We want to sell a sun lounger with armrests and thick cushions to hotels and to people with a decent terrace. It's a middle-priced product: it should feel solid, but we can't pay for luxury. We expect to make about 2,000 a year. It stays outside all season in sun and rain, next to pools.

The complaint we hear about other loungers is the back. People have to get up, or twist round, to change it. Ours should be set from the lying position with one finger, needing no more than about 35 N. It should stop at any angle over at least 55 degrees and stay there when you let go. It has to hold someone leaning on the back with 400 N, 350 mm up from the hinge, with half as much again in hand. The empty back should come up by itself. Nothing should trap a hand when the back goes down.

The sitter can weigh 120 kg, so take 1,200 N on the seat with the same margin, and remember that people kneel on these things (1,000 N in one spot) and push themselves up by the armrests. The seat should be at chair height, 400 to 500 mm to the top of the cushion at the knee. One person has to be able to lift an end and wheel it empty over paving, through an 800 mm gate, but it must stand still in use. Keep it under 20 kg with cushions, and under 2 m long with the back up, because hotels park them in rows.

## Design

**What the back has to resist**

The lean of 400 N at 350 mm is 140 Nm about the hinge, or 210 Nm with the margin. Someone sitting on the lowered head end sets the hardest load: 1,800 x 0.647 = 1,165 Nm with the margin. Whatever holds the back must take both, stop at any angle and be released from beside the hip. The seat load is 1,200 N, or 1,800 N with the margin. A knee puts 1,000 N on one support.

**Holding any angle**

A notched stay is cheap and strong, but it stops only at its notches and usually has to be lifted out by hand. A locking gas spring stops anywhere, and its gas also raises the empty back. I take the spring.

A spring behind the backrest would run to the rear of the base. With the back down, even the top of a 662 mm backrest is only about 400 mm from the rear rail, and a spring with 160 mm of stroke still measures 438 mm between its pins when closed. So the side tubes are cranked 45 degrees at the hinge and carry on below it as a tail. The spring lies under the seat, between the tail and a rail across the front legs.

The spring's lever about the hinge is 135 mm upright and 123 mm reclined. The worst working force from the lean is 400 x 350 / 123 = 1,138 N, or 1,707 N with the margin. I order a spring that locks 2,000 N, enough for the lean but not for the head end, and is rigid in compression because leaning back pushes the rod in. Its 160 mm of stroke gives 63 degrees. Upright, the piston stops on the rod guide; reclined, the tube meets a washer on the rod.

At 400 N extended, the sitter starts the back down with 400 x 135 / 350 = 154 N.

**One finger, and a valve out of reach**

The valve is at the spring's fixed end, near the front legs. At the tail end its cable would have to follow the whole swing. A Bowden cable runs outside the tubes to a hinged button under the right arm.

The button moves 15 mm on a 34 mm arm and pulls the cable on a 17 mm arm, so 7.5 mm. A 3:1 lever turns that into 2.5 mm, less 0.1 mm of clearance, at a valve that opens after 1 mm. A valve force of 109 N needs 109 / 6 = 18 N at the finger before friction and the return spring. I estimate 21 to 29 N in all. A shorter button stroke would feel crisper but would use up the valve's reserve.

**A frame under 20 kg**

The welded aluminium comes to about 14.1 kg. Steel tube of the same outside sizes with 1.2 mm walls would weigh over 20 kg before any cushion. Legs, arms and foot bar are 40 x 40 x 2 tube in 6063-T6. The seat rails, the cross tube, all the slats and the parts that take the strut's force are 6061-T6, which I take as good for about 110 MPa beside a weld.

The seat rails are 50 x 20 x 3, on edge. With 600 N at the middle of the longer span, each sees 600 x 925 / 4 / 4,358 = 32 MPa, or 48 MPa with the margin. Sitting on one edge loads mostly one rail, up to 2 x 48 = 96 MPa. A 45 x 20 x 2 rail would see 156 MPa there, over the 110 beside its welds. Twelve slats of 30 x 20 x 2, laid flat, span 500 mm. A knee gives 56 MPa at the welds if the ends are held stiffly, and at most 112 MPa in mid-span, away from the welds.

The backrest's six slats are the same tube and span 440 mm. A knee gives at most 1,000 x 440 / 4 / 1,112 = 99 MPa; in 30 x 15 x 1.5 it would be 181 MPa, about where 6063-T6 yields. Even 1,800 N on one slat gives at most 178 MPa in mid-span, where 6061-T6 yields at about 240, and 89 MPa at the welds.

The round cross tube behind the seat slats carries the rear of the seat cushion. It is 25 x 3, so a knee gives 1,000 x 500 / 8 / 1,022 = 61 MPa beside its welds and at most 122 MPa in mid-span. An 18 x 3 tube would see 136 MPa beside its welds.

The backrest's bottom bar takes the strut at its middle, beside a weld. At 1.5 times the working force, with its ends taken as free to turn, a 20 x 35 bar sees 88 MPa with a 6 mm wall and 166 MPa with 2 mm. So it gets 6 mm. The front rail, 40 x 30 x 2, bends to about 85 MPa under the same force.

**The hinge**

Each side turns on a 12 mm stainless pin in two plastic bushes and an aluminium boss welded through the seat rail. At the lock load the pin sees (2,000 + 770) / 2 x 14 / 170 = 114 MPa. With 1,800 N on the head end, that load and the strut's 9,468 N, nearly at right angles, come to about 9,830 N. The pin would see 9,830 / 2 x 14 / 170 = 405 MPa, past the 210 MPa or so at which 304 stainless yields, so it must be thicker. Welding pulls holes out of line, so the bosses are drilled and reamed together afterwards. The screws in the pin's ends only keep it in.

**Rolling, but not in use**

Four castors would need brakes. Instead, two 70 mm wheels sit outside the rear legs. Those legs lean 15 degrees and are cut square, so each stands on its foot's front edge, 10 mm ahead of the axle. Lifting the foot end takes those edges off the ground.

**Cushions that follow the back**

Three like sections, 540 x 670 x 100 mm, share one pattern. As the back goes down, its cushion must move about 110 mm toward the seat. A cloth hinge draws it down, and a strap lets it slide. Ties hold the seat and leg sections to the slats.

**Making 2,000 a year**

- **Frame:** stock extrusions are sawn, drilled and TIG-welded in jigs, then powder coated at 80 micron. Closed hollows get vent holes. Only the seat rails and backrest sides are bent.
- **Plates:** the lugs and strut bracket are cut flat from 5 mm plate, with drilled pin holes.
- **Plastics:** hub, button and housing are injection moulded, which asks for even walls and draft. The tread is moulded onto the hub.
- **Covers:** flat panels that curve one way only, cut and sewn.
- **Bought:** gas spring, release head, fork, cable, bushes, foot plugs, zips and fasteners.

**Order of assembly**

Weld base and backrest, ream the hinge holes, and coat. Press in plugs and bushes, and set the rivet nuts. Hang the backrest on its pins. Build up the spring with its release head, cable and fork, then pin it in. Fit the button and clip the cable. Bolt on the wheels. Fill the covers, lay on the cushions and close the ties and strap.

**Check against the brief**

- **Any angle, 55 degrees or more:** met, 63 degrees.
- **Finger force up to 35 N:** to be tested; estimate 21 to 29 N.
- **Lean of 400 N with half in hand:** met by calculation, 2,000 / 1,138 = 1.76 at the worst angle. The lock load is to be confirmed on a sample.
- **Empty back rises:** to be tested. The spring gives 54 Nm or more, against roughly 12 Nm from the back's weight.
- **No trapped hands:** missed in part. The back stays 32 mm above the rear rail when unloaded. Under the cushion, though, the side tubes pass the seat rails with a 10 mm gap, and the tails close to about 19 mm from the round cross tube. Both places need guards that keep fingers out through the whole swing.
- **1,200 N on the seat with the margin:** met by calculation, 48 MPa in the rails with the sitter in the middle. Sitting on one edge gives up to 96 MPa in one rail, under the 110 beside its welds.
- **Knee of 1,000 N:** met on all the slats and the cross tube. Missed on what holds the lowered backrest: 350 mm from the hinge, a knee puts 1,000 x 342 / 123 = 2,780 N on the strut. Just short of the end stop, that is more than the spring's 2,000 N lock. On the stop, the bottom bar sees 88 x 2,780 / 1,707 = 143 MPa beside its weld. The spring must lock more than the 9,468 N worked out below for the head end, and the side tubes, bottom bar, front rail and hinge pins need stronger sections, to be worked out for the same load.
- **Pushing up on the arms:** met, 600 x 693 / 4 / 3,668 = 28 MPa, or 43 MPa with the margin. 6063-T6 takes about 65 MPa even beside a weld.
- **Seat height:** met, 450 mm.
- **800 mm gate:** met, 725 mm over the axle bolts.
- **Wheeling over paving:** met on flat paving only. The rear feet clear the ground by less than 4 mm, so they'll scrape on raised joints. The axles must sit further behind the feet; how far has to be worked out. One person can lift the foot end, which takes only part of the 19.5 kg.
- **Standing still:** to be tested; it relies on the feet's friction. Once moved back, the wheels carry nearly all the weight of someone on the head end; if the lounger rolls then, they need a brake.
- **Under 20 kg:** missed once the back is strong enough. The estimate is 19.5 kg with 30 kg/m³ foam, which leaves 0.5 kg. With 1,800 N on the head end, each side tube sees 1,800 x 595 / 2 = 535,500 Nmm at the lowest slat's welds. A 50 x 30 x 3 tube would take that at 535,500 / 5,685 = 94 MPa, but the pair weighs 1.2 kg more. The stronger spring, bottom bar, front rail and hinge pins come on top, so weight must be saved elsewhere; to be weighed with them.
- **Under 2 m, back up:** met, 1,798 mm. It is 2.08 m with the back down.
- **Outdoors all season:** to be tested. The gas spring is painted steel and is the part to watch; if it rusts, it must be ordered in stainless.
- **Middle price:** not costed. The parts and the work must be priced for 2,000 a year, with the stronger pieces in.

The main trade-off is at the head end. Reclined, the back reaches 316 mm behind the axles, and someone who sits there will tip the lounger. Moving the wheels fully under it would make the base 2.11 m long. The wheels must move back 190 mm, to 1,988 mm over all, which leaves 126 mm behind the axles; the rear legs must move less, to set the feet further ahead of them. If 1,200 N on the head end still tips it, the back must be shortened. The back and all that holds it must carry that load too, with the margin up to 1,800 x 647 / 123 = 9,468 N on the strut.

Of these changes, the model below has only the stronger back slats. All the others hold up its release.

design.py (build123d, millimetres) builds the pieces and their assembly, and ends with product, the parts list, where each made piece names the folder of its shop programs. Its other words: bodies: what moves as one, the first standing still; joins: how the copies of a body hold; joints: a tree, each at 0 in the pose drawn; after: joints that move first; holds_by: the pair that keeps a setting, or hand, or load; stops: copies that meet at the end of a range; loops: pins that close a linkage; couples: gears, screws, belts and cables; followers: pushed along until they touch; springs: their two ends; cables: drawn only; order: each copy with the way it comes from, and how far; show: about six seconds of the product at work; slings: cloth or cord fast to two bodies; in_place: wound, tied or threaded where it sits; carries: the load of its use; yearly: how many are made in a year; spec: the ratings, loads, sizes and flows of such a product. Part 1 of 2:

FILE: design.py
"""Wheeled aluminium sun lounger. A push button frees the locking gas spring that holds the backrest."""
import math
from collections import namedtuple

from build123d import *


Tube = namedtuple("Tube", "w h wall")
Pipe = namedtuple("Pipe", "d wall length")
Bore = namedtuple("Bore", "d at along depth")
Cut = namedtuple("Cut", "tube length start end holes", defaults=((0, 0), (0, 0), ()))  # each end: (mitre, bevel)
UP = (Align.CENTER, Align.CENTER, Align.MIN)
DOWN = (Align.CENTER, Align.CENTER, Align.MAX)
SIDES = (-1, 1)


def sin(degrees):
    return math.sin(math.radians(degrees))


def cos(degrees):
    return math.cos(math.radians(degrees))


def tan(degrees):
    return math.tan(math.radians(degrees))


# Extruded sections
POST, RAIL, BACK_TUBE, SLAT = Tube(40, 40, 2), Tube(50, 20, 3), Tube(20, 30, 2), Tube(30, 20, 2)
ANCHOR_TUBE, DECK_TUBE = Tube(40, 30, 2), Tube(BACK_TUBE.h, BACK_TUBE.w, BACK_TUBE.wall)  # the seat slats are cut from the backrest's stock, and laid flat
STRUT_TUBE = Tube(20, 35, 6)  # the bottom bar takes the strut's whole force beside a weld
INNER_R, THIN_WALL = 0.5, 2
VENT = 3  # vents and drains each closed tube
FIXTURE_HOLE = 5.5  # a bent tube is bolted down through this hole and its pivot hole while its ends are cut

# Side frames; the dressed weld fillets are the welder's and aren't drawn
WIDTH = 650
LEG_X = (WIDTH - POST.w) / 2
REAR_Y, REAR_LEAN, FRONT_Y = 19, 15, 845
ARM_Z, ARM_RISE = 500, 1.5
PLUG_HEAD, PLUG_DEEP, PLUG_R = 5, 13, 2  # ribbed plug for 40 x 40 tube

# Seat frame
SEAT_W, SEAT_Z = 540, 302
RAIL_X = (SEAT_W - RAIL.h) / 2
RAMP_Y, RAMP_ANGLE, LEG_REST_Z, RAIL_R = 395, 4, 350, 300  # the rails rise to the knee
FOOT_Y = 1770
SEAT_SLATS, SEAT_PITCH, RAMP_SLAT, LEVEL_SLAT = 6, 110, 85, 50  # on the ramp, and again on the leg rest
CROSS_TUBE, CROSS_AT = Pipe(25, 3, SEAT_W - 2 * RAIL.h), (430, 282)  # it carries the rear of the seat cushion

# Backrest
BACK_W, BACK_L, BACK_LEAN = 480, 662, 15
PIVOT_Y, PIVOT_Z = 360, 287
TAIL_L, TAIL_ANGLE, TAIL_R = 185, 45, 120
BACK_SLATS, BACK_PITCH, FIRST_SLAT = 6, 101, 52
BUSH_D, BUSH_L, BUSH_FLANGE, BUSH_T = 14, 9, 20, 1
WASHER_T, WELD_GAP = 1.6, 0.1
PIVOT_D, PIVOT_L, PIVOT_PLAY, PIN_CHAMFER = 12, 54, 0.1, 0.5  # a pin of h9 bar lies in boss and bushes
PIVOT_SCREW, TAP_DRILL, PIVOT_TAP, PIVOT_DRILL = 8, 6.8, 14, 19  # a screw in each end keeps it in, and carries no load
PIVOT_SHIM, END_PLAY = Pipe(24, 5.5, 2.5), 0.5  # a nylon washer is added or left out to suit the widths of the two weldments
BOSS_D, PIVOT_BORE = 18, PIVOT_D + PIVOT_PLAY  # both bosses are drilled and reamed in line after welding
PIVOT_BOSS = Pipe(BOSS_D, (BOSS_D - PIVOT_BORE) / 2, (SEAT_W - BACK_W) / 2 - BUSH_T - PIVOT_SHIM.length - END_PLAY)

# Wheels
WHEEL_D, WHEEL_W, TREAD_R = 70, 24, 4
RIM_D, HUB_D, HUB_L, HUB_BORE, HUB_WALL, HUB_RIBS = 60, 16, 21.4, 10.25, 2.5, 6
SPACER = Pipe(12, 2.8, 10)
AXLE_SLEEVE = Pipe(10, 1.8, HUB_L + 0.6)  # clamped on the spacer by an M6 bolt at 6 Nm
CRUSH_TUBE = Pipe(12, 2.8, POST.w)

# Gas spring, ordered in this length with its valve at the tube's end, and its mounts
GAS_TUBE_D, GAS_ROD_D, STROKE = 22, 10, 160  # it locks on oil, and its tube also holds a floating piston and the gas
GAS_TUBE_L, GUIDE_L, PISTON_L = 340, 22, 12  # upright, the piston stops on the guide; reclined, the tube meets a washer on the rod
SPIGOT_D, SPIGOT_L, VALVE_D, VALVE_OUT = 10, 24, 4, 5  # M10 x 1 spigot at the tube's end
FORK_W, FORK_SLOT, FORK_L, FORK_THREAD, FORK_NUT = 16, 8.3, 32, 12, 4  # fork DIN 71752 G 8 x 16, on an M8 tip
PIN_D, PIN_HOLE, PIN_PLAY, LUG_T, LUG_R, SHIM_T = 8, 8.3, 0.5, 5, 11, 1
BRACKET_EYE = (-3, 14)  # from the bottom bar's front upper corner
LUG_EYE, LUG_NECK, LUG_GAP = (51.35, -23), (36, -9), 21  # from the middle of the anchor rail's underside; the release head's arm passes under the neck

# Release head for a cable from the side, bought with the spring; measured along the spring from its anchor pin
HEAD_W, HEAD_H, HEAD_END, HEAD_L, SPIGOT_TIP = 20, 18, 12, 53, 36
HEAD_ARM, HEAD_LUG = (20, 34), 8
LEVER_W, LEVER_T, LEVER_SET, LEVER_PIN = 8, 3, 5, 4
LEVER_IN, LEVER_OUT, VALVE_GAP = 10, 30, 0.1  # valve pin and cable from the pivot; the cable's adjuster sets the gap
WIRE_D, SHEATH_D, NIPPLE_D, NIPPLE_L = 1.5, 5, 5, 6  # the wire has a barrel nipple at the button
BALL_D, BALL_SEAT, SHANK_D, SHANK_L = 4.5, 3.5, 2.8, 7  # and a ball at the lever, which passes through the M6 nut and the head's thread
CABLE_THREAD, CABLE_NUT, ADJUSTER_L, ADJUSTER_HEAD = 6, 3, 20, 10
FERRULE_D, FERRULE_L, FERRULE_COLLAR, COLLAR_T = 7, 12, 11, 1.5
COIL_D, COIL_WIRE, COIL_TURNS, COIL_FREE, COIL_L = 8, 0.6, 7, 29, 21

# Push button under the right arm, beside the hip. It is hinged at its rear, and measured from the arm's underside over that pin
BUTTON_AT, BUTTON_DEEP, BUTTON_TRAVEL = 405, 23, 15
FINGER_ARM, CABLE_ARM, STOP_ARM, BUTTON_PIN = 34, 17, 22, 4
BUTTON_W, BUTTON_L, BUTTON_FACE, BUTTON_SKIRT, BUTTON_WALL = 17.6, 42, 5.5, 14, 2.4
CASE_W, CASE_DEEP, CASE_REAR, CASE_FRONT, CASE_WALL, CASE_R = 24, 28, 12.5, 45.5, 2.6, 4
EAR_R, EAR_T, CASE_SCREWS = 6.5, 3, ((0, -20), (-12.5, 53))
RIVET_HOLE, RIVET_HEAD, RIVET_T, RIVET_L, SMALL_WASHER_T = 6, 9, 1, 11, 0.8  # M4 blind rivet nuts
ARM_CLIP, LEG_CLIP, CLIP_REACH, CLIP_T, SHEATH_R = 175, 390, 10.5, 1.2, 110  # the cable runs outside the tubes, in two wide quarter turns

# Cushion: three like sections. Each cover is two flat panels that wrap the pad crosswise and meet in four corner seams
PAD_W, PAD_L, PAD_T, CLOTH_T = 540, 670, 100, 1
CORE_W, CORE_L, CORE_T = 520, 650, 80  # cut from open-cell slab foam of 30 kg/m3, and wrapped in wadding that fills out the round edges
FACE_R, UNDER_R, SEAM_LAP = 24, 16, 10
ZIP_L, ZIP_W, ZIP_TAPE, ZIP_Z = 510, 6, 26, 50
PAD_START = 2  # the seat section, along the ramp
STRAP_W, STRAP_T, STRAP_R, STRAP_AT, STRAP_LAP = 30, 1.5, 3, 578, 55
TAPE_L, TAPE_T = 100, 2
FLAP_W, FLAP_L, FLAP_WRAP = 440, 22, 40  # a cloth hinge from the seat section's rear edge to the foot of the back section
TIE_W, TIE_X, TIE_FOOT, TIED_SLATS = 25, 200, 25, (2, 12)  # hook-and-loop ties round two slats

# Worked-out places. Each frame has x across the lounger and y or z along its member.
REAR = Pos(0, REAR_Y, (POST.h / 2 - PLUG_R) * sin(REAR_LEAN) + PLUG_R * (1 - cos(REAR_LEAN))) * Rot(-REAR_LEAN, 0, 0) * Pos(0, 0, PLUG_HEAD)
REAR_L = (ARM_Z - REAR.position.Z) / cos(REAR_LEAN)
ARM_PLACE = REAR * Pos(0, 0, REAR_L) * Rot(REAR_LEAN + ARM_RISE - 90, 0, 0)
ARM_L = (FRONT_Y - ARM_PLACE.position.Y) / cos(ARM_RISE)
REAR_MITRE, FRONT_MITRE = (90 - REAR_LEAN - ARM_RISE) / 2, (90 + ARM_RISE) / 2
AXLE_AT = (WHEEL_D / 2 - REAR.position.Z) / cos(REAR_LEAN)
AXLE = REAR * Pos(0, 0, AXLE_AT)
REAR_RAIL_TOP = REAR * Pos(0, 0, (SEAT_Z - REAR.position.Z) / cos(REAR_LEAN))
KNEE_Y = RAMP_Y + (LEG_REST_Z - SEAT_Z) / tan(RAMP_ANGLE)
RAMP = Pos(0, RAMP_Y, SEAT_Z) * Rot(RAMP_ANGLE, 0, 0)
LEG_REST = Pos(0, KNEE_Y, LEG_REST_Z)
BEND_SHIFT = RAIL.w / 2 * tan(RAMP_ANGLE / 2)
RAIL_PATH = [(REAR_RAIL_TOP.position.Y - RAIL.w * tan(REAR_LEAN) - 2, SEAT_Z - RAIL.w / 2), (RAMP_Y + BEND_SHIFT, SEAT_Z - RAIL.w / 2),
             (KNEE_Y + BEND_SHIFT, LEG_REST_Z - RAIL.w / 2), (FOOT_Y - POST.h / 2, LEG_REST_Z - RAIL.w / 2)]
ANCHOR = RAMP * Pos(0, (FRONT_Y - RAMP_Y) / cos(RAMP_ANGLE) - (RAIL.w + ANCHOR_TUBE.w / 2) * tan(RAMP_ANGLE), -RAIL.w - ANCHOR_TUBE.w)

BACK = Pos(0, PIVOT_Y, PIVOT_Z) * Rot(BACK_LEAN, 0, 0)
TAIL = BACK * Rot(-TAIL_ANGLE, 0, 0)
BACK_X = (BACK_W - BACK_TUBE.w) / 2
BACK_AXIS = TAIL_R * (1 - cos(TAIL_ANGLE / 2))  # the pivot lies in the middle of the bend
BACK_FACE = BACK_AXIS + BACK_TUBE.h / 2
BACK_PATH = [(BACK_AXIS, BACK_L), (BACK_AXIS, -BACK_AXIS * tan(TAIL_ANGLE / 2)),
             (BACK_AXIS * cos(TAIL_ANGLE) - TAIL_L * sin(TAIL_ANGLE), -BACK_AXIS * sin(TAIL_ANGLE) - TAIL_L * cos(TAIL_ANGLE))]
RAIL_EDGE = THIN_WALL + INNER_R

BOTTOM = TAIL * Pos(0, BACK_AXIS + (STRUT_TUBE.h - BACK_TUBE.h) / 2, STRUT_TUBE.w / 2 - TAIL_L)  # flush at the rear
BRACKET = BOTTOM * Pos(0, STRUT_TUBE.h / 2, STRUT_TUBE.w / 2)
ROD_EYE, TUBE_EYE = (BRACKET * Pos(0, *BRACKET_EYE)).position, (ANCHOR * Pos(0, *LUG_EYE)).position
STRUT_L = (ROD_EYE - TUBE_EYE).length
STRUT = Plane(TUBE_EYE, x_dir=(1, 0, 0), z_dir=ROD_EYE - TUBE_EYE).location
GUIDE_AT = SPIGOT_TIP + SPIGOT_L + GAS_TUBE_L - GUIDE_L
STOP_AT = STRUT_L - FORK_L - FORK_NUT - WASHER_T
TRAVEL = STOP_AT - GUIDE_AT - GUIDE_L
TO_ROD, TO_TUBE = ROD_EYE - BACK.position, TUBE_EYE - BACK.position
# Fully reclined, the backrest stays a finger's thickness above the rear rail
RECLINE = TO_ROD.get_angle(TO_TUBE) - math.degrees(math.acos((TO_ROD.length ** 2 + TO_TUBE.length ** 2 - (STRUT_L - TRAVEL) ** 2) / (2 * TO_ROD.length * TO_TUBE.length)))
LEVER_AT = SPIGOT_TIP - VALVE_OUT - VALVE_GAP - LEVER_T
CABLE_SEAT = LEVER_IN + LEVER_SET + LEVER_T + COIL_L

BUTTON_SWING = 2 * math.degrees(math.asin(BUTTON_TRAVEL / 2 / FINGER_ARM))
CABLE_EYE = Rot(0, 0, -BUTTON_SWING / 2) * Pos(0, -CABLE_ARM)
CABLE_DEEP = BUTTON_DEEP + CABLE_EYE.position.Y
CABLE_PULL = BUTTON_TRAVEL * CABLE_ARM / FINGER_ARM
LEVER_SWING = math.degrees(math.asin(CABLE_PULL / LEVER_OUT))
CASE_PINS = [(0, BUTTON_DEEP), (STOP_ARM, BUTTON_DEEP)]  # the button's pivot, and its stop both ways
ARM_RIVETS = [*CASE_SCREWS, (-CLIP_REACH, ARM_CLIP)]

SEAT_PAD = RAMP * Pos(0, PAD_START + PAD_L / 2, 0)
LEG_PAD = Pos(0, (SEAT_PAD * Pos(0, PAD_L / 2, UNDER_R)).position.Y + PAD_L / 2, LEG_REST_Z) * Rot(0, 0, 180)  # sewn to the seat section, end to end
SEAT_EDGE = BACK.inverse() * RAMP * Pos(0, PAD_START + FACE_R, PAD_T - CLOTH_T - FACE_R)
PAD_FOOT = SEAT_EDGE.position.Z + FACE_R + CLOTH_T  # the back section stands on the hinge, on the seat section's rounded edge
BACK_PAD = BACK * Pos(0, BACK_FACE, PAD_FOOT + PAD_L / 2) * Rot(-90, 0, 180)
STRAP = BACK * Pos(0, BACK_FACE, STRAP_AT - STRAP_W / 2)


def vent(tube, z, d=VENT, x=0):
    return Bore(d, (x, tube.h / 2, z), (0, -1, 0), tube.wall + 2)


def drain(tube, z):
    return Bore(VENT, (tube.w / 2, 0, z), (-1, 0, 0), tube.wall + 2)


def cross_hole(d, width, y, z):
    return Bore(d, (width / 2, y, z), (-1, 0, 0), width + d / 2)


# Cutting list
REAR_LEG = Cut(POST, REAR_L, end=(0, -REAR_MITRE), holes=[Bore(CRUSH_TUBE.d + WELD_GAP, (POST.w / 2, 0, AXLE_AT), (-1, 0, 0), POST.w + 5)])
ARM = Cut(POST, ARM_L, (0, REAR_MITRE), (0, -FRONT_MITRE))
BUTTON_ARM = ARM._replace(holes=[vent(POST, BUTTON_AT + y, RIVET_HOLE, -x) for x, y in ARM_RIVETS])
FRONT_LEG = Cut(POST, ARM_Z + ARM_L * sin(ARM_RISE) - PLUG_HEAD, end=(0, FRONT_MITRE))
CABLE_LEG = FRONT_LEG._replace(holes=[Bore(RIVET_HOLE, (CLIP_REACH, -POST.h / 2, LEG_CLIP - PLUG_HEAD), (0, 1, 0), POST.wall + 2), vent(POST, PLUG_DEEP + 5)])
REAR_RAIL = Cut(RAIL._replace(wall=THIN_WALL), WIDTH - 2 * POST.w, holes=[drain(RAIL, WIDTH / 2 - POST.w)])
ANCHOR_RAIL = Cut(ANCHOR_TUBE, REAR_RAIL.length, holes=[drain(ANCHOR_TUBE, 100)])
FOOT_BAR = Cut(POST, SEAT_W - POST.w, (45, 0), (-45, 0))
FOOT_LEG = Cut(POST, LEG_REST_Z - POST.w / 2 - PLUG_HEAD, end=(45, 0))
SEAT_SLAT = Cut(DECK_TUBE, CROSS_TUBE.length, holes=[vent(DECK_TUBE, CROSS_TUBE.length / 6)])
TOP_BAR = Cut(BACK_TUBE, BACK_W - BACK_TUBE.w, (45, 0), (-45, 0))
BOTTOM_BAR = TOP_BAR._replace(tube=STRUT_TUBE, holes=[Bore(VENT, (-STRUT_TUBE.w / 2, 0, z), (1, 0, 0), STRUT_TUBE.wall + 2) for z in (VENT, TOP_BAR.length - VENT)])
BACK_SLAT = Cut(SLAT, BACK_W - 2 * BACK_TUBE.w, holes=[drain(SLAT, BACK_W / 2 - BACK_TUBE.w)])
CROSS_VENT = Bore(VENT, (CROSS_TUBE.d / 2, 0, CROSS_TUBE.length / 6), (-1, 0, 0), CROSS_TUBE.wall + 2)
RAIL_VENT = Bore(VENT, (0, RAMP_Y / 2, SEAT_Z - RAIL.w), (0, 0, 1), 4)
RAIL_BORES = [cross_hole(FIXTURE_HOLE, RAIL.h, RAIL_PATH[0][0] + 60, RAIL_PATH[0][1]), cross_hole(BOSS_D + WELD_GAP, RAIL.h, PIVOT_Y, PIVOT_Z)]
BACK_BORES = [cross_hole(FIXTURE_HOLE, BACK_TUBE.w, BACK_FACE - SLAT.h / 2, FIRST_SLAT + (BACK_SLATS - 1) * BACK_PITCH), cross_hole(BUSH_D, BACK_TUBE.w, 0, 0)]
CASE_BORES = [cross_hole(BUTTON_PIN, CASE_W, *pin) for pin in CASE_PINS]


def section(w, h, wall):
    corner = min(wall, THIN_WALL) + INNER_R
    RectangleRounded(w, h, corner)
    RectangleRounded(w - 2 * wall, h - 2 * wall, max(corner - wall, 0.1), mode=Mode.SUBTRACT)


def drill(*bores):
    for bore in bores:
        with Locations(Plane(bore.at, z_dir=bore.along)):
            Cylinder(bore.d / 2, bore.depth, align=UP, mode=Mode.SUBTRACT)


def sawn(cut):
    """A length of tube along z, with its mitres and holes."""
    with BuildPart() as bar:
        with BuildSketch(Plane.XY.offset(-POST.w)):
            section(*cut.tube)
        extrude(amount=cut.length + 2 * POST.w)
        for z, (mitre, bevel), keep in ((0, cut.start, Keep.TOP), (cut.length, cut.end, Keep.BOTTOM)):
            split(bisect_by=Plane((0, 0, z), z_dir=(-tan(mitre), -tan(bevel), 1)), keep=keep)
        drill(*cut.holes)
    return bar.part


def pipe(d, wall, length):
    with BuildPart() as ring:
        Cylinder(d / 2, length, align=UP)
        Hole(d / 2 - wall)
    return ring.part


def bent(tube_x, tube_y, wall, points, radius):
    """A tube bent in the yz plane."""
    with BuildPart() as bar:
        with BuildLine(Plane.YZ) as path:
            FilletPolyline(*points, radius=radius)
        with BuildSketch(Plane((0, *points[0]), x_dir=(1, 0, 0), z_dir=Vector(0, *points[1]) - Vector(0, *points[0]))):
            section(tube_x, tube_y, wall)
        sweep(path=path.line)
    return bar.part


def make_rear_leg():
    return sawn(REAR_LEG)


def make_arm():
    return sawn(ARM)


def make_button_arm():
    return sawn(BUTTON_ARM)


def make_front_leg():
    return sawn(FRONT_LEG)


def make_cable_leg():
    return sawn(CABLE_LEG)


def make_rear_rail():
    return sawn(REAR_RAIL)


def make_anchor_rail():
    return sawn(ANCHOR_RAIL)


def make_foot_bar():
    return sawn(FOOT_BAR)


def make_foot_leg():
    return sawn(FOOT_LEG)


def make_seat_slat():
    return sawn(SEAT_SLAT)


def make_top_bar():
    return sawn(TOP_BAR)


def make_bottom_bar():
    return sawn(BOTTOM_BAR)


def make_back_slat():
    return sawn(BACK_SLAT)


def make_cross_tube():
    with BuildPart() as tube:
        add(pipe(*CROSS_TUBE))
        drill(CROSS_VENT)
    return tube.part


def make_seat_rail():
    with BuildPart() as rail:
        add(bent(RAIL.h, RAIL.w, RAIL.wall, RAIL_PATH, RAIL_R))
        split(bisect_by=Plane(REAR_RAIL_TOP.position, z_dir=(0, cos(REAR_LEAN), -sin(REAR_LEAN))))
        drill(RAIL_VENT, *RAIL_BORES)
    return rail.part


def make_back_tube(side):
    """side: -1 left, 1 right. The origin is the pivot."""
    with BuildPart() as tube:
        add(bent(*BACK_TUBE, BACK_PATH, TAIL_R))
        split(bisect_by=Plane((0, 0, BACK_L - BACK_TUBE.w / 2), z_dir=(side, 0, -1)))
        split(bisect_by=Plane(Rot(-TAIL_ANGLE, 0, 0) * Pos(0, 0, BACK_TUBE.w / 2 - TAIL_L) * Rot(0, 45 * side, 0)))
        drill(*BACK_BORES)
    return tube.part


def make_pivot_boss():
    return pipe(*PIVOT_BOSS)


def make_pivot_pin():
    end, core = PIVOT_L / 2, TAP_DRILL / 2
    with BuildPart() as pin:
        with BuildSketch(Plane.XZ):  # one half, with its tapped hole
            Polygon((0, 0), (PIVOT_D / 2, 0), (PIVOT_D / 2, end - PIN_CHAMFER), (PIVOT_D / 2 - PIN_CHAMFER, end), (PIVOT_SCREW / 2, end), (PIVOT_SCREW / 2, end - PIVOT_TAP),
                    (core, end - PIVOT_TAP), (core, end - PIVOT_DRILL + core * tan(20)), (0, end - PIVOT_DRILL), align=None)
        revolve(axis=Axis.Z)
        mirror(about=Plane.XY)
    return pin.part


def make_crush_tube():
    return pipe(*CRUSH_TUBE)


def make_axle_sleeve():
    return pipe(*AXLE_SLEEVE)


def lug(eye, first, *rest):
    """A plate whose edges run from its seat, first to last, tangent to a round end about the eye."""
    ends = []
    for point, way in ((first, 1), (rest[-1], -1)):
        ray = Vector(point) - Vector(eye)
        ends.append(Vector(eye) + ray.normalized().rotate(Axis.Z, way * math.degrees(math.acos(LUG_R / ray.length))) * LUG_R)
    with BuildPart() as plate:
        with BuildSketch():
            with BuildLine():
                Polyline(ends[0], first, *rest, ends[1])
                TangentArc(*ends, tangent=ends[0] - Vector(first))
            make_face()
        extrude(amount=LUG_T, dir=(0, 0, 1))
        with Locations(eye):
            Hole(PIN_HOLE / 2)
    return plate.part

def make_anchor_lug():
    """It is welded along the rail's underside and front face."""
    front, top = ANCHOR_TUBE.h / 2, ANCHOR_TUBE.w - RAIL_EDGE
    with BuildPart() as plate:
        add(lug(LUG_EYE, LUG_NECK, (RAIL_EDGE - front, -LUG_T), (RAIL_EDGE - front, 0), (front, 0), (front, top), (front + LUG_R, top)))
        fillet(plate.edges().filter_by(Axis.Z).sort_by_distance((*LUG_NECK, 0))[0], LUG_T)
    return plate.part


def make_strut_bracket():
    return lug(BRACKET_EYE, (0, RAIL_EDGE - STRUT_TUBE.w), (0, 0), (-25, 0))


def make_wheel_hub():
    half, boss, rim = WHEEL_W / 2, HUB_L / 2, RIM_D / 2
    with BuildPart() as hub:
        with BuildSketch(Plane.XZ) as profile:  # boss, web and rim, with a bead that keys the tread
            Polygon((HUB_BORE / 2, 0), (rim + 1.5, 0), (rim + 1.4, 1.2), (rim, 1.3), (rim - 0.2, half - 1), (rim - HUB_WALL + 0.2, half - 1), (rim - HUB_WALL, HUB_WALL / 2),
                    (HUB_D / 2, HUB_WALL / 2), (HUB_D / 2 - 0.2, boss), (HUB_BORE / 2 + boss * tan(0.55), boss), align=None)
            fillet(profile.vertices().filter_by_position(Axis.Y, HUB_WALL / 2 - 0.01, HUB_WALL / 2 + 0.01), 1)
        revolve(axis=Axis.Z)
        with BuildSketch(), PolarLocations((HUB_D + RIM_D - HUB_WALL - 2) / 4, HUB_RIBS):
            Rectangle((RIM_D - HUB_D) / 2 + 0.5, 1.8)
        extrude(amount=half - 5, taper=1)
        mirror(about=Plane.XY)
    return hub.part

def make_wheel_tread():
    with BuildPart() as tread:
        with BuildSketch(Plane.XZ) as profile:
            with BuildLine():
                crown = ThreePointArc((WHEEL_D / 2 - 1, -WHEEL_W / 2), (WHEEL_D / 2, 0), (WHEEL_D / 2 - 1, WHEEL_W / 2))
                Polyline(crown @ 0, (RIM_D / 2 - 0.2, -WHEEL_W / 2), (RIM_D / 2 - 0.2, WHEEL_W / 2), crown @ 1)
            make_face()
            fillet(profile.vertices().group_by(Axis.X)[-1], TREAD_R)
        revolve(axis=Axis.Z)
        add(make_wheel_hub(), mode=Mode.SUBTRACT)
    return tread.part


def make_return_spring():
    return pipe(COIL_D, COIL_WIRE, COIL_L)


def housing_recesses():
    """Open toward the arm: room for the rivet nuts' heads, and the slot that the cable's ferrule drops into."""
    slot = FERRULE_D / 2 + 0.15
    with BuildPart() as recesses:
        with BuildSketch(Plane.XZ.offset(-CASE_FRONT - 1)), Locations((0, CABLE_DEEP)):
            Circle(slot)
            Polygon((slot, 0), (-slot, 0), (-slot - 0.2, -CABLE_DEEP), (slot + 0.2, -CABLE_DEEP), align=None)
        extrude(amount=CASE_WALL + 2)
        with Locations(*CASE_SCREWS):
            Cylinder(RIVET_HEAD / 2 + 0.3, RIVET_T, align=UP)
    return recesses.part


def make_button_housing(bores=CASE_BORES):
    middle, length = (CASE_FRONT - CASE_REAR) / 2, CASE_FRONT + CASE_REAR
    with BuildPart() as housing:
        with BuildSketch():
            for x, y in CASE_SCREWS:
                SlotCenterPoint((x, y - math.copysign(EAR_R, y)), (x, y), 2 * EAR_R)
        extrude(amount=EAR_T, taper=2)
        with BuildSketch(), Locations((0, middle)):
            RectangleRounded(CASE_W, length, CASE_R)
        extrude(amount=CASE_DEEP, taper=0.5)
        with BuildSketch(), Locations((0, middle)):
            RectangleRounded(CASE_W - 2 * CASE_WALL, length - 2 * CASE_WALL, CASE_R - CASE_WALL)
        extrude(amount=CASE_DEEP, taper=-0.5, mode=Mode.SUBTRACT)
        with Locations(*CASE_SCREWS):
            Hole(2.25)
        add(housing_recesses(), mode=Mode.SUBTRACT)
        drill(*bores)
    return housing.part


def wire_slot():
    """The wire's way into the button's eye, wide enough for the swing."""
    with BuildPart() as slot:
        with BuildSketch(Plane.XY.offset(-WIRE_D / 2 - 0.25)), Locations(CABLE_EYE):
            Polygon((0, -1), (6, -2.2), (6, 2.2), (0, 1), align=None)
        extrude(amount=NIPPLE_L, taper=-1)
    return slot.part


def make_button():
    """Drawn as pressed, with z along its pivot: a ribbed key, and an upright arm that pulls the wire."""
    bore, boss, hub = BUTTON_PIN / 2 + 0.1, BUTTON_PIN / 2 + BUTTON_WALL, BUTTON_W / 2 + 0.4
    play = math.degrees(0.15 / STOP_ARM)

    def key(inset):
        with BuildSketch(mode=Mode.PRIVATE) as outline:
            Circle(BUTTON_L - inset)
            with Locations((0, -BUTTON_SKIRT)):
                Rectangle(BUTTON_L + 1, BUTTON_SKIRT + BUTTON_FACE - inset, align=Align.MIN, mode=Mode.INTERSECT)
        return outline.sketch

    with BuildPart() as button:
        with BuildSketch() as rim:
            add(key(0))
            fillet(rim.vertices().group_by(Axis.Y)[-1].sort_by(Axis.X)[-1], BUTTON_WALL + 1)
            add(key(BUTTON_WALL), mode=Mode.SUBTRACT)
        extrude(amount=BUTTON_W / 2, taper=0.6)
        with BuildSketch():  # web, with the slot for the stop pin
            add(key(BUTTON_WALL - 0.5))
            SlotCenterPoint(CABLE_EYE.position / 2, (0, 0), 2 * boss - 1)
            SlotArc(Edge.make_circle(STOP_ARM, start_angle=play - BUTTON_SWING, end_angle=-play), BUTTON_PIN + 0.3, mode=Mode.SUBTRACT)
        extrude(amount=BUTTON_WALL / 2)
        with Locations(CABLE_EYE):
            Cylinder(NIPPLE_D / 2 + BUTTON_WALL, NIPPLE_L / 2, align=UP)
            Hole(NIPPLE_D / 2 + 0.125)
        Cone(boss, boss - 0.2, hub, align=UP)
        Cone(bore, bore + hub * tan(0.55), hub, align=UP, mode=Mode.SUBTRACT)
        mirror(about=Plane.XY)
        add(wire_slot(), mode=Mode.SUBTRACT)
    return button.part


def pad(side, low, high):
    """The cushion's shape, set in from its sides, its underside and its face."""
    with BuildPart() as shape:
        with BuildSketch(Plane.XY.offset(low)):
            Rectangle(PAD_W - 2 * side, PAD_L - 2 * side)
        extrude(amount=PAD_T - low - high)
        fillet(shape.edges().group_by(Axis.Z)[-1], FACE_R - side)
        fillet(shape.edges().group_by(Axis.Z)[0], UNDER_R - side)
    return shape.part


def make_foam_core():
    with BuildPart() as core, Locations((0, 0, PAD_T / 2)):
        Box(CORE_W, CORE_L, CORE_T)
    return core.part


def make_face_cover():
    """Face and long sides. Its seam allowances lie inside the under cover."""
    with BuildPart() as cover:
        thicken(Shell([face for face in pad(CLOTH_T, 2 * CLOTH_T, CLOTH_T).faces() if abs(face.center().Y) < 1]), CLOTH_T)
        Box(PAD_W - 2 * (UNDER_R + SEAM_LAP), PAD_L, UNDER_R, mode=Mode.SUBTRACT)
    return cover.part


def make_under_cover():
    """Underside and ends, one with the zip's opening. Its seam allowances lie inside the face cover."""
    wall = PAD_T - CLOTH_T - FACE_R - UNDER_R
    with BuildPart() as cover:
        thicken(Shell([face for face in pad(CLOTH_T, CLOTH_T, 2 * CLOTH_T).faces() if abs(face.center().X) < 1]), CLOTH_T)
        with Locations((0, 0, PAD_T)):
            Box(PAD_W, PAD_L - 2 * (FACE_R + SEAM_LAP), FACE_R, mode=Mode.SUBTRACT)
        with Locations((0, 0, UNDER_R + wall / 2)):
            Box(PAD_W, PAD_L, wall - 2 * CLOTH_T, mode=Mode.SUBTRACT)
        with BuildSketch(Plane.XY.offset(UNDER_R + CLOTH_T)):  # the ends turn round the corners
            RectangleRounded(PAD_W - 2 * CLOTH_T, PAD_L, 2 * CLOTH_T)
            offset(amount=-CLOTH_T, mode=Mode.SUBTRACT)
            Rectangle(PAD_W, PAD_L - 2 * SEAM_LAP, mode=Mode.SUBTRACT)
        extrude(amount=wall - 2 * CLOTH_T)
        with Locations((0, -PAD_L / 2, ZIP_Z)):
            Box(ZIP_L, 4 * CLOTH_T, ZIP_W, mode=Mode.SUBTRACT)
    return cover.part


def make_hinge_flap():
    """The origin is the middle of the seat section's rounded edge."""
    with BuildPart() as flap:
        with BuildSketch(Plane.YZ), Locations((0, FACE_R)):
            Rectangle(FLAP_L, CLOTH_T, align=Align.MIN)
        extrude(amount=FLAP_W / 2, both=True)
        with BuildSketch(Plane.XZ), Locations((0, FACE_R + CLOTH_T / 2)):
            Rectangle(FLAP_W, CLOTH_T)
        revolve(axis=Axis.X, revolution_arc=FLAP_WRAP)
    return flap.part


def strap_path(side):
    """Corners of a strap half's inner face: side seam, cushion's edge, backrest tube, free end. The right half laps over the left."""
    corner = Vector(BACK_W / 2 - 0.8, -BACK_TUBE.h - 0.3)
    end = corner - Vector(corner.X + STRAP_LAP, side * (corner.X + STRAP_LAP) * (STRAP_T + TAPE_T) / (2 * corner.X))
    return [(side * x, y) for x, y in ((PAD_W / 2, UNDER_R + 25), (PAD_W / 2, 10), (corner.X, corner.Y), (end.X, end.Y))]


def make_strap(side):
    with BuildPart() as strap:
        with BuildLine() as path:
            FilletPolyline(*strap_path(side), radius=STRAP_R)
        with BuildSketch(Plane.XZ.offset(-strap_path(side)[0][1])), Locations((side * (PAD_W + STRAP_T) / 2, STRAP_W / 2)):
            Rectangle(STRAP_T, STRAP_W)
        sweep(path=path.line)
    return strap.part


# Bought parts
def make_gas_tube():
    r, start = GAS_TUBE_D / 2, SPIGOT_TIP + SPIGOT_L
    with BuildPart() as tube:
        with Locations((0, 0, start)):
            Cylinder(r, GAS_TUBE_L, align=UP)
        fillet(tube.edges().filter_by(GeomType.CIRCLE), 2.5)
        with Locations((0, 0, SPIGOT_TIP)):
            Cylinder(SPIGOT_D / 2, SPIGOT_L, align=UP)
            Cylinder(VALVE_D / 2 + 0.05, 18, align=UP, mode=Mode.SUBTRACT)
        with Locations((0, 0, GUIDE_AT)):
            Cylinder(r - 1.5, STROKE + PISTON_L, align=DOWN, mode=Mode.SUBTRACT)
            Cylinder(GAS_ROD_D / 2 + 0.05, GUIDE_L, align=UP, mode=Mode.SUBTRACT)
    return tube.part


def make_gas_rod():
    with BuildPart() as rod:
        with Locations((0, 0, GUIDE_AT)):
            Cylinder(GAS_TUBE_D / 2 - 1.55, PISTON_L, align=DOWN)
            Cylinder(GAS_ROD_D / 2, STOP_AT - GUIDE_AT, align=UP)
            Cylinder(4, STRUT_L - FORK_L + FORK_THREAD - GUIDE_AT, align=UP)
    return rod.part


def make_valve_pin():
    with BuildPart() as pin:
        Cylinder(VALVE_D / 2, 20, align=UP)
        fillet(pin.edges().sort_by(Axis.Z)[0], VALVE_D / 2 - 0.1)
    return pin.part


def make_release_head():
    half, (front, rear), line = HEAD_W / 2, HEAD_ARM, LEVER_AT + LEVER_OUT
    with BuildPart() as head:
        with BuildSketch(Plane.XZ) as outline:  # body, and the arm that takes the cable's adjuster
            Polygon((-half, -HEAD_END), (half, -HEAD_END), (half, front), (CABLE_SEAT - HEAD_LUG, front), (CABLE_SEAT + HEAD_LUG, rear), (CABLE_SEAT + HEAD_LUG, line + HEAD_LUG),
                    (CABLE_SEAT, line + HEAD_LUG), (CABLE_SEAT, rear + HEAD_LUG), (CABLE_SEAT - HEAD_LUG, rear), (half, rear), (half, HEAD_L), (-half, HEAD_L), align=None)
            fillet(outline.vertices(), 1)
        extrude(amount=HEAD_H / 2, both=True)
        with Locations((LEVER_IN, 0, SPIGOT_TIP)):
            Box(3 * LEVER_IN, LEVER_W + 0.4, SPIGOT_TIP - front - 2.5, align=DOWN, mode=Mode.SUBTRACT)
        drill(cross_hole(PIN_HOLE, HEAD_W, 0, 0), Bore(SPIGOT_D, (0, 0, HEAD_L), (0, 0, -1), HEAD_L - SPIGOT_TIP + 1),
              Bore(LEVER_PIN + 0.05, (LEVER_IN, HEAD_H / 2, LEVER_AT), (0, -1, 0), HEAD_H), Bore(CABLE_THREAD, (CABLE_SEAT, 0, line), (1, 0, 0), HEAD_LUG))
    return head.part


def make_release_lever():
    """The origin is its pivot. The cable's ball sits behind a slot that passes only the wire."""
    outer, tip = LEVER_SET + LEVER_T, LEVER_OUT + COIL_D / 2 + 1
    with BuildPart() as lever:
        with BuildSketch(Plane.XZ):
            Polygon((-LEVER_IN - LEVER_T, -LEVER_T), (LEVER_SET, -LEVER_T), (outer, 0), (outer, tip), (LEVER_SET, tip), (LEVER_SET, LEVER_T), (-LEVER_IN - LEVER_T, LEVER_T), align=None)
        extrude(amount=LEVER_W / 2, both=True)
        Cylinder(LEVER_PIN / 2, HEAD_H, rotation=(90, 0, 0))
        drill(Bore(BALL_SEAT, (LEVER_SET, 0, LEVER_OUT), (1, 0, 0), LEVER_T))
        with Locations((outer, 0, LEVER_OUT)):
            Box(2 * LEVER_T, WIRE_D + 0.5, COIL_D, align=UP, mode=Mode.SUBTRACT)
    return lever.part


def make_fork():
    """The origin is the pin's axis."""
    with BuildPart() as fork:
        with Locations((0, 0, 10)):
            Box(FORK_W, FORK_W, FORK_L + 10 - FORK_THREAD, align=DOWN)
        fillet(fork.edges().filter_by(Axis.X).group_by(Axis.Z)[-1], FORK_W / 2 - 0.5)
        Cylinder(7, FORK_L, align=DOWN)
        Box(FORK_SLOT, FORK_W, FORK_L, mode=Mode.SUBTRACT)
        drill(Bore(8, (0, 0, -FORK_L), (0, 0, 1), FORK_L / 2), Bore(PIN_D + 0.05, (FORK_W / 2, 0, 0), (-1, 0, 0), FORK_W))
    return fork.part


def make_clevis_pin(grip):
    with BuildPart() as pin:
        Cylinder(6, 2, align=UP)
        Cylinder(PIN_D / 2, grip + 4, align=DOWN)
        chamfer([pin.edges().sort_by(Axis.Z)[i] for i in (0, -1)], 0.6)
        add(Pos(0, 0, -grip - PIN_PLAY - 0.75) * pipe(PIN_D, 1, 0.75), mode=Mode.SUBTRACT)  # groove for a DIN 6799 clip
    return pin.part


def make_e_clip():
    with BuildPart() as clip:
        add(pipe(12, 3, 0.7))
        Box(6, 5.3, 2, align=(Align.MIN, Align.CENTER, Align.CENTER), mode=Mode.SUBTRACT)
    return clip.part


def make_nut(d, flats, height, collar=0, dome=False):
    with BuildPart() as nut:
        with BuildSketch():
            RegularPolygon(flats / 2, 6, major_radius=False)
        extrude(amount=height)
        if collar:
            Cylinder(flats / 2 - 0.3, height + collar, align=UP)
            fillet(nut.edges().sort_by(Axis.Z)[-1], flats / 2 - 0.5 if dome else 1)
        Cylinder(d / 2, 1.2 * d if dome else height + collar, align=UP, mode=Mode.SUBTRACT)
    return nut.part


def make_axle_bolt():
    with BuildPart() as bolt:
        with BuildSketch():
            RegularPolygon(5, 6, major_radius=False)
        extrude(amount=4)
        Cylinder(3, 80, align=DOWN)
    return bolt.part


def make_screw(d, length, head, height, socket):
    with BuildPart() as screw:
        Cylinder(head / 2, height, align=UP)
        fillet(screw.edges().sort_by(Axis.Z)[-1], 0.75 * height)
        Cylinder(d / 2, length, align=DOWN)
        with BuildSketch(Plane.XY.offset(height)):
            RegularPolygon(socket / 2, 6, major_radius=False)
        extrude(amount=-0.6 * height, mode=Mode.SUBTRACT)
    return screw.part


def make_dowel(d, length):
    with BuildPart() as pin:
        Cylinder(d / 2, length, align=UP)
        chamfer(pin.edges().filter_by(GeomType.CIRCLE), 0.3)
    return pin.part


def make_knurled_pin():
    """Its straight knurl, 4.2 over the teeth, bites into the housing; it is drawn as a plain band"""
    with BuildPart() as pin:
        add(make_dowel(BUTTON_PIN, CASE_W - 1))
        with Locations((0, 0, CASE_W - 1.3)):
            Cylinder(BUTTON_PIN / 2 + 0.045, 1.6, align=DOWN)
    return pin.part


def make_rivet_nut():
    """Drawn before its neck is folded behind the wall"""
    with BuildPart() as nut:
        Cylinder(RIVET_HEAD / 2, RIVET_T, align=UP)
        Cylinder(RIVET_HOLE / 2, RIVET_L - RIVET_T, align=DOWN)
        with Locations((0, 0, RIVET_T)):
            CounterBoreHole(2, 2.35, 6.5)
    return nut.part


def make_bush():
    with BuildPart() as bush:
        Cylinder(BUSH_FLANGE / 2, BUSH_T, align=UP)
        Cylinder(BUSH_D / 2, BUSH_L - BUSH_T, align=DOWN)
        Hole(PIVOT_BORE / 2)
    return bush.part


def make_foot_plug():
    bore = POST.w - 2 * POST.wall
    with BuildPart() as plug:
        with BuildSketch():
            RectangleRounded(POST.w, POST.h, RAIL_EDGE)
        extrude(amount=-PLUG_HEAD)
        fillet(plug.edges().group_by(Axis.Z)[0], PLUG_R)
        with BuildSketch(*[Plane.XY.offset(z) for z in range(3, PLUG_DEEP, 3)]):
            RectangleRounded(bore, bore, INNER_R)
        extrude(amount=1)
        Box(bore - 2.4, bore - 2.4, PLUG_DEEP, align=UP)
        Box(bore - 5.6, bore - 5.6, PLUG_DEEP, align=UP, mode=Mode.SUBTRACT)
    return plug.part


def make_ball_nipple():
    """Its shank keeps it out of the lever's slot, and guides the return spring."""
    with BuildPart() as nipple:
        Sphere(BALL_D / 2)
        Cylinder(SHANK_D / 2, SHANK_L, align=UP)
    return nipple.part


def make_cable_adjuster():
    """The sheath leaves toward +z."""
    with BuildPart() as adjuster:
        Cylinder(CABLE_THREAD / 2, ADJUSTER_L, align=DOWN)
        with BuildSketch():
            RegularPolygon(4, 6, major_radius=False)
        extrude(amount=ADJUSTER_HEAD)
        Hole(WIRE_D / 2 + 0.3)
    return adjuster.part


def make_cable_ferrule():
    """The housing's wall lies between its two collars, and the arm closes the slot over it."""
    with BuildPart() as ferrule:
        Cylinder(FERRULE_D / 2, FERRULE_L, align=UP)
        Cylinder(FERRULE_D / 2, CASE_WALL + COLLAR_T, align=DOWN)
        with Locations((0, 0, 0), (0, 0, -CASE_WALL - COLLAR_T - 0.1)):
            Cylinder(FERRULE_COLLAR / 2, COLLAR_T, align=UP)
        Hole(WIRE_D / 2 + 0.3)
    return ferrule.part


def make_cable_clip():
    """The origin is under the cable, which runs along x."""
    with BuildPart() as clip:
        with BuildSketch(Plane.YZ):
            Rectangle(CLIP_REACH + 5, 2 * CLIP_T, align=(Align.MIN, Align.MIN))
            with Locations((0, SHEATH_D / 2 + CLIP_T)):
                Circle(SHEATH_D / 2 + CLIP_T)
                Circle(SHEATH_D / 2, mode=Mode.SUBTRACT)
        extrude(amount=5, both=True)
        with Locations((0, CLIP_REACH)):
            Hole(2.2)
    return clip.part


def make_strap_tape():
    with BuildPart() as tape:
        Box(TAPE_L, TAPE_T, STRAP_W, align=(Align.CENTER, Align.MAX, Align.MIN))
    return tape.part


def make_wadding():
    """Drawn as the cover squeezes it; it is open toward the zip."""
    with BuildPart() as wadding:
        add(pad(2 * CLOTH_T, 2 * CLOTH_T, 2 * CLOTH_T))
        with Locations((0, CORE_L / 2, PAD_T / 2)):
            Box(CORE_W, PAD_L, CORE_T, align=(Align.CENTER, Align.MAX, Align.CENTER), mode=Mode.SUBTRACT)
    return wadding.part


def make_zip():
    """Its slider is parked under the cloth, and isn't drawn"""
    with BuildPart() as closed, Locations((0, CLOTH_T - PAD_L / 2, ZIP_Z)):
        Box(ZIP_L + 2 * SEAM_LAP, CLOTH_T, ZIP_TAPE, align=(Align.CENTER, Align.MIN, Align.CENTER))
        Box(ZIP_L - 1, CLOTH_T, ZIP_W - 1, align=(Align.CENTER, Align.MAX, Align.CENTER))
    return closed.part


def make_seat_tie():
    """Drawn closed round its slat, whose axis is z; both ends are sewn to the cushion."""
    w, h = DECK_TUBE.w / 2 + STRAP_T, DECK_TUBE.h / 2
    with BuildPart() as tie:
        with BuildSketch() as profile:
            Polygon((-w - TIE_FOOT, -h), (w + TIE_FOOT, -h), (w + TIE_FOOT, STRAP_T - h), (w, STRAP_T - h), (w, h + STRAP_T), (-w, h + STRAP_T), (-w, STRAP_T - h), (-w - TIE_FOOT, STRAP_T - h), align=None)
            fillet(profile.vertices().group_by(Axis.Y)[-1], STRAP_R)
            Rectangle(DECK_TUBE.w, DECK_TUBE.h, mode=Mode.SUBTRACT)
        extrude(amount=TIE_W / 2, both=True)
    return tie.part


def across(frame, cut):
    """Lays a cut length across the lounger, centred."""
    return frame * Pos(-cut.length / 2, 0, 0) * Rot(0, 90, 0)


def outward(frame, side, x):
    """On the frame's x axis, with z pointing away from the middle."""
    return frame * Pos(side * x, 0, 0) * Rot(0, 90 * side, 0)


FLIP = Rot(180, 0, 0)
UPRIGHT = Plane.YZ.location
FRONT_FEET = [Pos(s * LEG_X, FRONT_Y, PLUG_HEAD) for s in SIDES]
REAR_FEET = [Pos(s * LEG_X, 0, 0) * REAR for s in SIDES]
END_FEET = [Pos(s * FOOT_BAR.length / 2, FOOT_Y, PLUG_HEAD) * Rot(0, 0, 90 - 90 * s) for s in SIDES]
SLAT_PLACES = [frame * Pos(0, first + i * SEAT_PITCH, -DECK_TUBE.h / 2) * Rot(-90, 0, 0) for frame, first in ((RAMP, RAMP_SLAT), (LEG_REST, LEVEL_SLAT)) for i in range(SEAT_SLATS)]
PADS = (BACK_PAD, SEAT_PAD, LEG_PAD)

PIVOT_X = SEAT_W / 2 + END_PLAY - PIVOT_L / 2
PIN_ENDS = [outward(BACK * Pos(s * PIVOT_X, 0, 0), end, PIVOT_L / 2) for end in SIDES for s in SIDES]
WHEEL_X = WIDTH / 2 + SPACER.length + AXLE_SLEEVE.length / 2
AXLE_END = WHEEL_X + AXLE_SLEEVE.length / 2
FORK = STRUT * Pos(0, 0, STRUT_L)
LEVER = STRUT * Pos(LEVER_IN, 0, LEVER_AT)
COIL = outward(LEVER * Pos(0, 0, LEVER_OUT), 1, LEVER_SET + LEVER_T)
BALL = COIL * Pos(0, 0, -LEVER_T - math.sqrt(BALL_D ** 2 - BALL_SEAT ** 2) / 2)
ADJUSTER = COIL * Pos(0, 0, COIL_L - CABLE_NUT + ADJUSTER_L)
PANEL = Pos(LEG_X, 0, 0) * ARM_PLACE * Plane((0, POST.h / 2, BUTTON_AT), x_dir=(-1, 0, 0), z_dir=(0, 1, 0)).location
BUTTON = PANEL * Pos(0, 0, BUTTON_DEEP) * UPRIGHT * Rot(0, 0, BUTTON_SWING)
BARREL = BUTTON * CABLE_EYE
FERRULE = PANEL * Pos(0, CASE_FRONT, CABLE_DEEP) * Rot(-90, 0, 0)
LEG_RIVET = Plane((LEG_X + CLIP_REACH, FRONT_Y - POST.h / 2, LEG_CLIP), x_dir=(0, 0, -1), z_dir=(0, -1, 0)).location

RIVETS = [PANEL * Pos(*spot) * Rot(0, 0, 90) for spot in ARM_RIVETS] + [LEG_RIVET]
CLIPS = [place * Pos(0, 0, RIVET_T) for place in RIVETS[2:]]
SCREW_SEATS = [place * Pos(0, 0, EAR_T) for place in RIVETS[:2]] + [place * Pos(0, 0, 2 * CLIP_T) for place in CLIPS]
LUGS_W = LUG_GAP + 2 * LUG_T

if __name__ == "__main__":
    rear_leg, foot_leg, rail, seat_slat = make_rear_leg(), make_foot_leg(), make_seat_rail(), make_seat_slat()
    back_slat, anchor_lug, plug, bush = make_back_slat(), make_anchor_lug(), make_foot_plug(), make_bush()
    hub, tread, core, face, under = make_wheel_hub(), make_wheel_tread(), make_foam_core(), make_face_cover(), make_under_cover()
    washer_m8, screw, e_clip = pipe(16, 3.8, WASHER_T), make_screw(4, 16, 7.6, 2.2, 2.5), make_e_clip()
    assembly = Compound(children=[
        *[place * rear_leg for place in REAR_FEET],  # Rear leg
        Pos(-LEG_X, 0, 0) * ARM_PLACE * make_arm(),  # Arm-1
        Pos(LEG_X, 0, 0) * ARM_PLACE * make_button_arm(),  # Button arm-1
        FRONT_FEET[0] * make_front_leg(),  # Front leg-1
        FRONT_FEET[1] * make_cable_leg(),  # Cable leg-1
        across(REAR_RAIL_TOP * Pos(0, -RAIL.h / 2, -RAIL.w / 2), REAR_RAIL) * make_rear_rail(),  # Rear rail-1
        across(ANCHOR * Pos(0, 0, ANCHOR_TUBE.w / 2), ANCHOR_RAIL) * make_anchor_rail(),  # Anchor rail-1
        *[Pos(s * RAIL_X, 0, 0) * rail for s in SIDES],  # Seat rail
        across(Pos(0, *CROSS_AT), CROSS_TUBE) * make_cross_tube(),  # Cross tube-1
        *[across(place, SEAT_SLAT) * seat_slat for place in SLAT_PLACES],  # Seat slat
        across(Pos(0, FOOT_Y, LEG_REST_Z - POST.w / 2), FOOT_BAR) * make_foot_bar(),  # Foot bar-1
        *[place * foot_leg for place in END_FEET],  # Foot leg
        *[ANCHOR * Pos(s * (LUG_GAP + LUG_T) / 2 - LUG_T / 2, 0, 0) * UPRIGHT * anchor_lug for s in SIDES],  # Anchor lug
        *[outward(BACK, s, SEAT_W / 2 - PIVOT_BOSS.length) * make_pivot_boss() for s in SIDES],  # Pivot boss
        *[outward(AXLE, s, WIDTH / 2 - POST.w) * make_crush_tube() for s in SIDES],  # Crush tube
        *[place * plug for place in REAR_FEET + FRONT_FEET + END_FEET],  # Foot plug
        BACK * Pos(-BACK_X, 0, 0) * make_back_tube(-1),  # Left back tube-1
        BACK * Pos(BACK_X, 0, 0) * make_back_tube(1),  # Right back tube-1
        across(BACK * Pos(0, BACK_AXIS, BACK_L - BACK_TUBE.w / 2), TOP_BAR) * make_top_bar(),  # Top bar-1
        across(BOTTOM * FLIP, BOTTOM_BAR) * make_bottom_bar(),  # Bottom bar-1
        *[across(BACK * Pos(0, BACK_FACE - SLAT.h / 2, FIRST_SLAT + i * BACK_PITCH), BACK_SLAT) * back_slat for i in range(BACK_SLATS)],  # Back slat
        BRACKET * Pos(-LUG_T / 2, 0, 0) * UPRIGHT * make_strut_bracket(),  # Strut bracket-1
        *[outward(BACK * Pos(s * BACK_X, 0, 0), wall, BACK_TUBE.w / 2) * bush for s in SIDES for wall in SIDES],  # Pivot bush
        *[outward(BACK, s, BACK_W / 2 + BUSH_T) * pipe(*PIVOT_SHIM) for s in SIDES],  # Pivot shim
        *[outward(BACK, s, PIVOT_X) * make_pivot_pin() for s in SIDES],  # Pivot pin
        *[place * washer_m8 for place in PIN_ENDS],  # Pivot washer
        *[place * Pos(0, 0, WASHER_T) * make_screw(PIVOT_SCREW, 12, 14, 4.4, 5) for place in PIN_ENDS],  # Pivot bolt
        *[outward(AXLE, s, WHEEL_X) * hub for s in SIDES],  # Wheel hub
        *[outward(AXLE, s, WHEEL_X) * tread for s in SIDES],  # Wheel tread
        *[outward(AXLE, s, WIDTH / 2 + SPACER.length) * make_axle_sleeve() for s in SIDES],  # Axle sleeve
        *[outward(AXLE, s, WIDTH / 2) * pipe(*SPACER) for s in SIDES],  # Wheel spacer
        *[outward(AXLE, s, AXLE_END) * pipe(12, 2.8, WASHER_T) for s in SIDES],  # Axle washer
        *[outward(AXLE, s, AXLE_END + WASHER_T) * make_axle_bolt() for s in SIDES],  # Axle bolt
        *[outward(AXLE, s, WIDTH / 2 - POST.w) * FLIP * make_nut(6, 10, 4.8, 7.2, dome=True) for s in SIDES],  # Axle nut
        STRUT * make_gas_tube(),  # Gas spring tube-1
        STRUT * make_gas_rod(),  # Gas spring rod-1
        STRUT * Pos(0, 0, SPIGOT_TIP - VALVE_OUT) * make_valve_pin(),  # Valve pin-1
        STRUT * Pos(0, 0, STOP_AT) * washer_m8,  # Stop washer-1
        FORK * make_fork(),  # Fork-1
        FORK * Pos(0, 0, -FORK_L - FORK_NUT) * make_nut(8, 13, FORK_NUT),  # Fork nut-1
        *[outward(FORK, s, LUG_T / 2) * pipe(16, 3.8, SHIM_T) for s in SIDES],  # Fork washer
        outward(FORK, 1, FORK_W / 2) * make_clevis_pin(FORK_W),  # Fork pin-1
        outward(STRUT, 1, LUGS_W / 2) * make_clevis_pin(LUGS_W),  # Anchor pin-1
        outward(FORK, -1, FORK_W / 2 + PIN_PLAY + 0.02) * Rot(0, 0, -90) * e_clip,  # Pin clip-1
        outward(STRUT, -1, LUGS_W / 2 + PIN_PLAY + 0.02) * Rot(0, 0, 90) * e_clip,  # Pin clip-2
        STRUT * make_release_head(),  # Release head-1
        STRUT * Pos(0, 0, HEAD_L) * make_nut(SPIGOT_D, 16, 5),  # Head nut-1
        LEVER * make_release_lever(),  # Release lever-1
        COIL * make_return_spring(),  # Return spring-1
        ADJUSTER * make_cable_adjuster(),  # Cable adjuster-1
        FERRULE * make_cable_ferrule(),  # Cable ferrule-1
        COIL * Pos(0, 0, COIL_L + HEAD_LUG) * make_nut(CABLE_THREAD, 10, CABLE_NUT),  # Cable nut-1
        BALL * make_ball_nipple(),  # Ball nipple-1
        BARREL * Pos(0, 0, -NIPPLE_L / 2) * make_dowel(NIPPLE_D, NIPPLE_L),  # Barrel nipple-1
        *[place * Pos(0, -CLIP_REACH, 0) * make_cable_clip() for place in CLIPS],  # Cable clip
        PANEL * make_button_housing(),  # Button housing-1
        BUTTON * make_button(),  # Button-1
        *[outward(PANEL * Pos(0, *pin), 1, (1 - CASE_W) / 2) * make_knurled_pin() for pin in CASE_PINS],  # Housing pin
        *[place * make_rivet_nut() for place in RIVETS],  # Rivet nut
        *[place * pipe(9, 2.35, SMALL_WASHER_T) for place in SCREW_SEATS],  # Screw washer
        *[place * Pos(0, 0, SMALL_WASHER_T) * screw for place in SCREW_SEATS],  # Screw
        *[place * core for place in PADS],  # Foam core
        *[place * make_wadding() for place in PADS],  # Wadding
        *[place * face for place in PADS],  # Face cover
        *[place * under for place in PADS],  # Under cover
        *[place * make_zip() for place in PADS],  # Zip
        BACK * Pos(SEAT_EDGE.position) * make_hinge_flap(),  # Hinge flap-1
        *[SLAT_PLACES[n - 1] * Pos(s * TIE_X, 0, 0) * Rot(0, 90, 0) * make_seat_tie() for n in TIED_SLATS for s in SIDES],  # Seat tie
        STRAP * make_strap(-1),  # Left strap-1
        STRAP * make_strap(1),  # Right strap-1
        STRAP * Pos(*strap_path(-1)[-1]) * Rot(0, 0, math.degrees((STRAP_T + TAPE_T) / BACK_W)) * Pos(-STRAP_LAP, -STRAP_T, 0) * make_strap_tape(),  # Strap tape-1
    ])


def at(place, *point):
    return list((place * Pos(*point or (0, 0, 0))).position)


def way(place, *direction):
    return list((place * Pos(*direction)).position - place.position)


def copies(name, *numbers):
    return [f"{name}-{n}" for n in numbers]


def put(names, direction=None, travel=60):
    step = {"put": names if isinstance(names, list) else [names]}
    return step | {"from": list(direction), "travel": travel} if direction else step


def made(material, finish, *names):
    return {name: {"folder": name.lower().replace(" ", "_"), "material": material, "finish": finish} for name in names}


def bought(name, material, finish, grams, **more):
    return {"bought": name, "material": material, "finish": finish, "grams": grams, **more}


def thread(male, d, pitch, start, end):
    return [{"male": male, "d": d, "pitch": pitch, "from": [0, 0, start], "to": [0, 0, end]}]
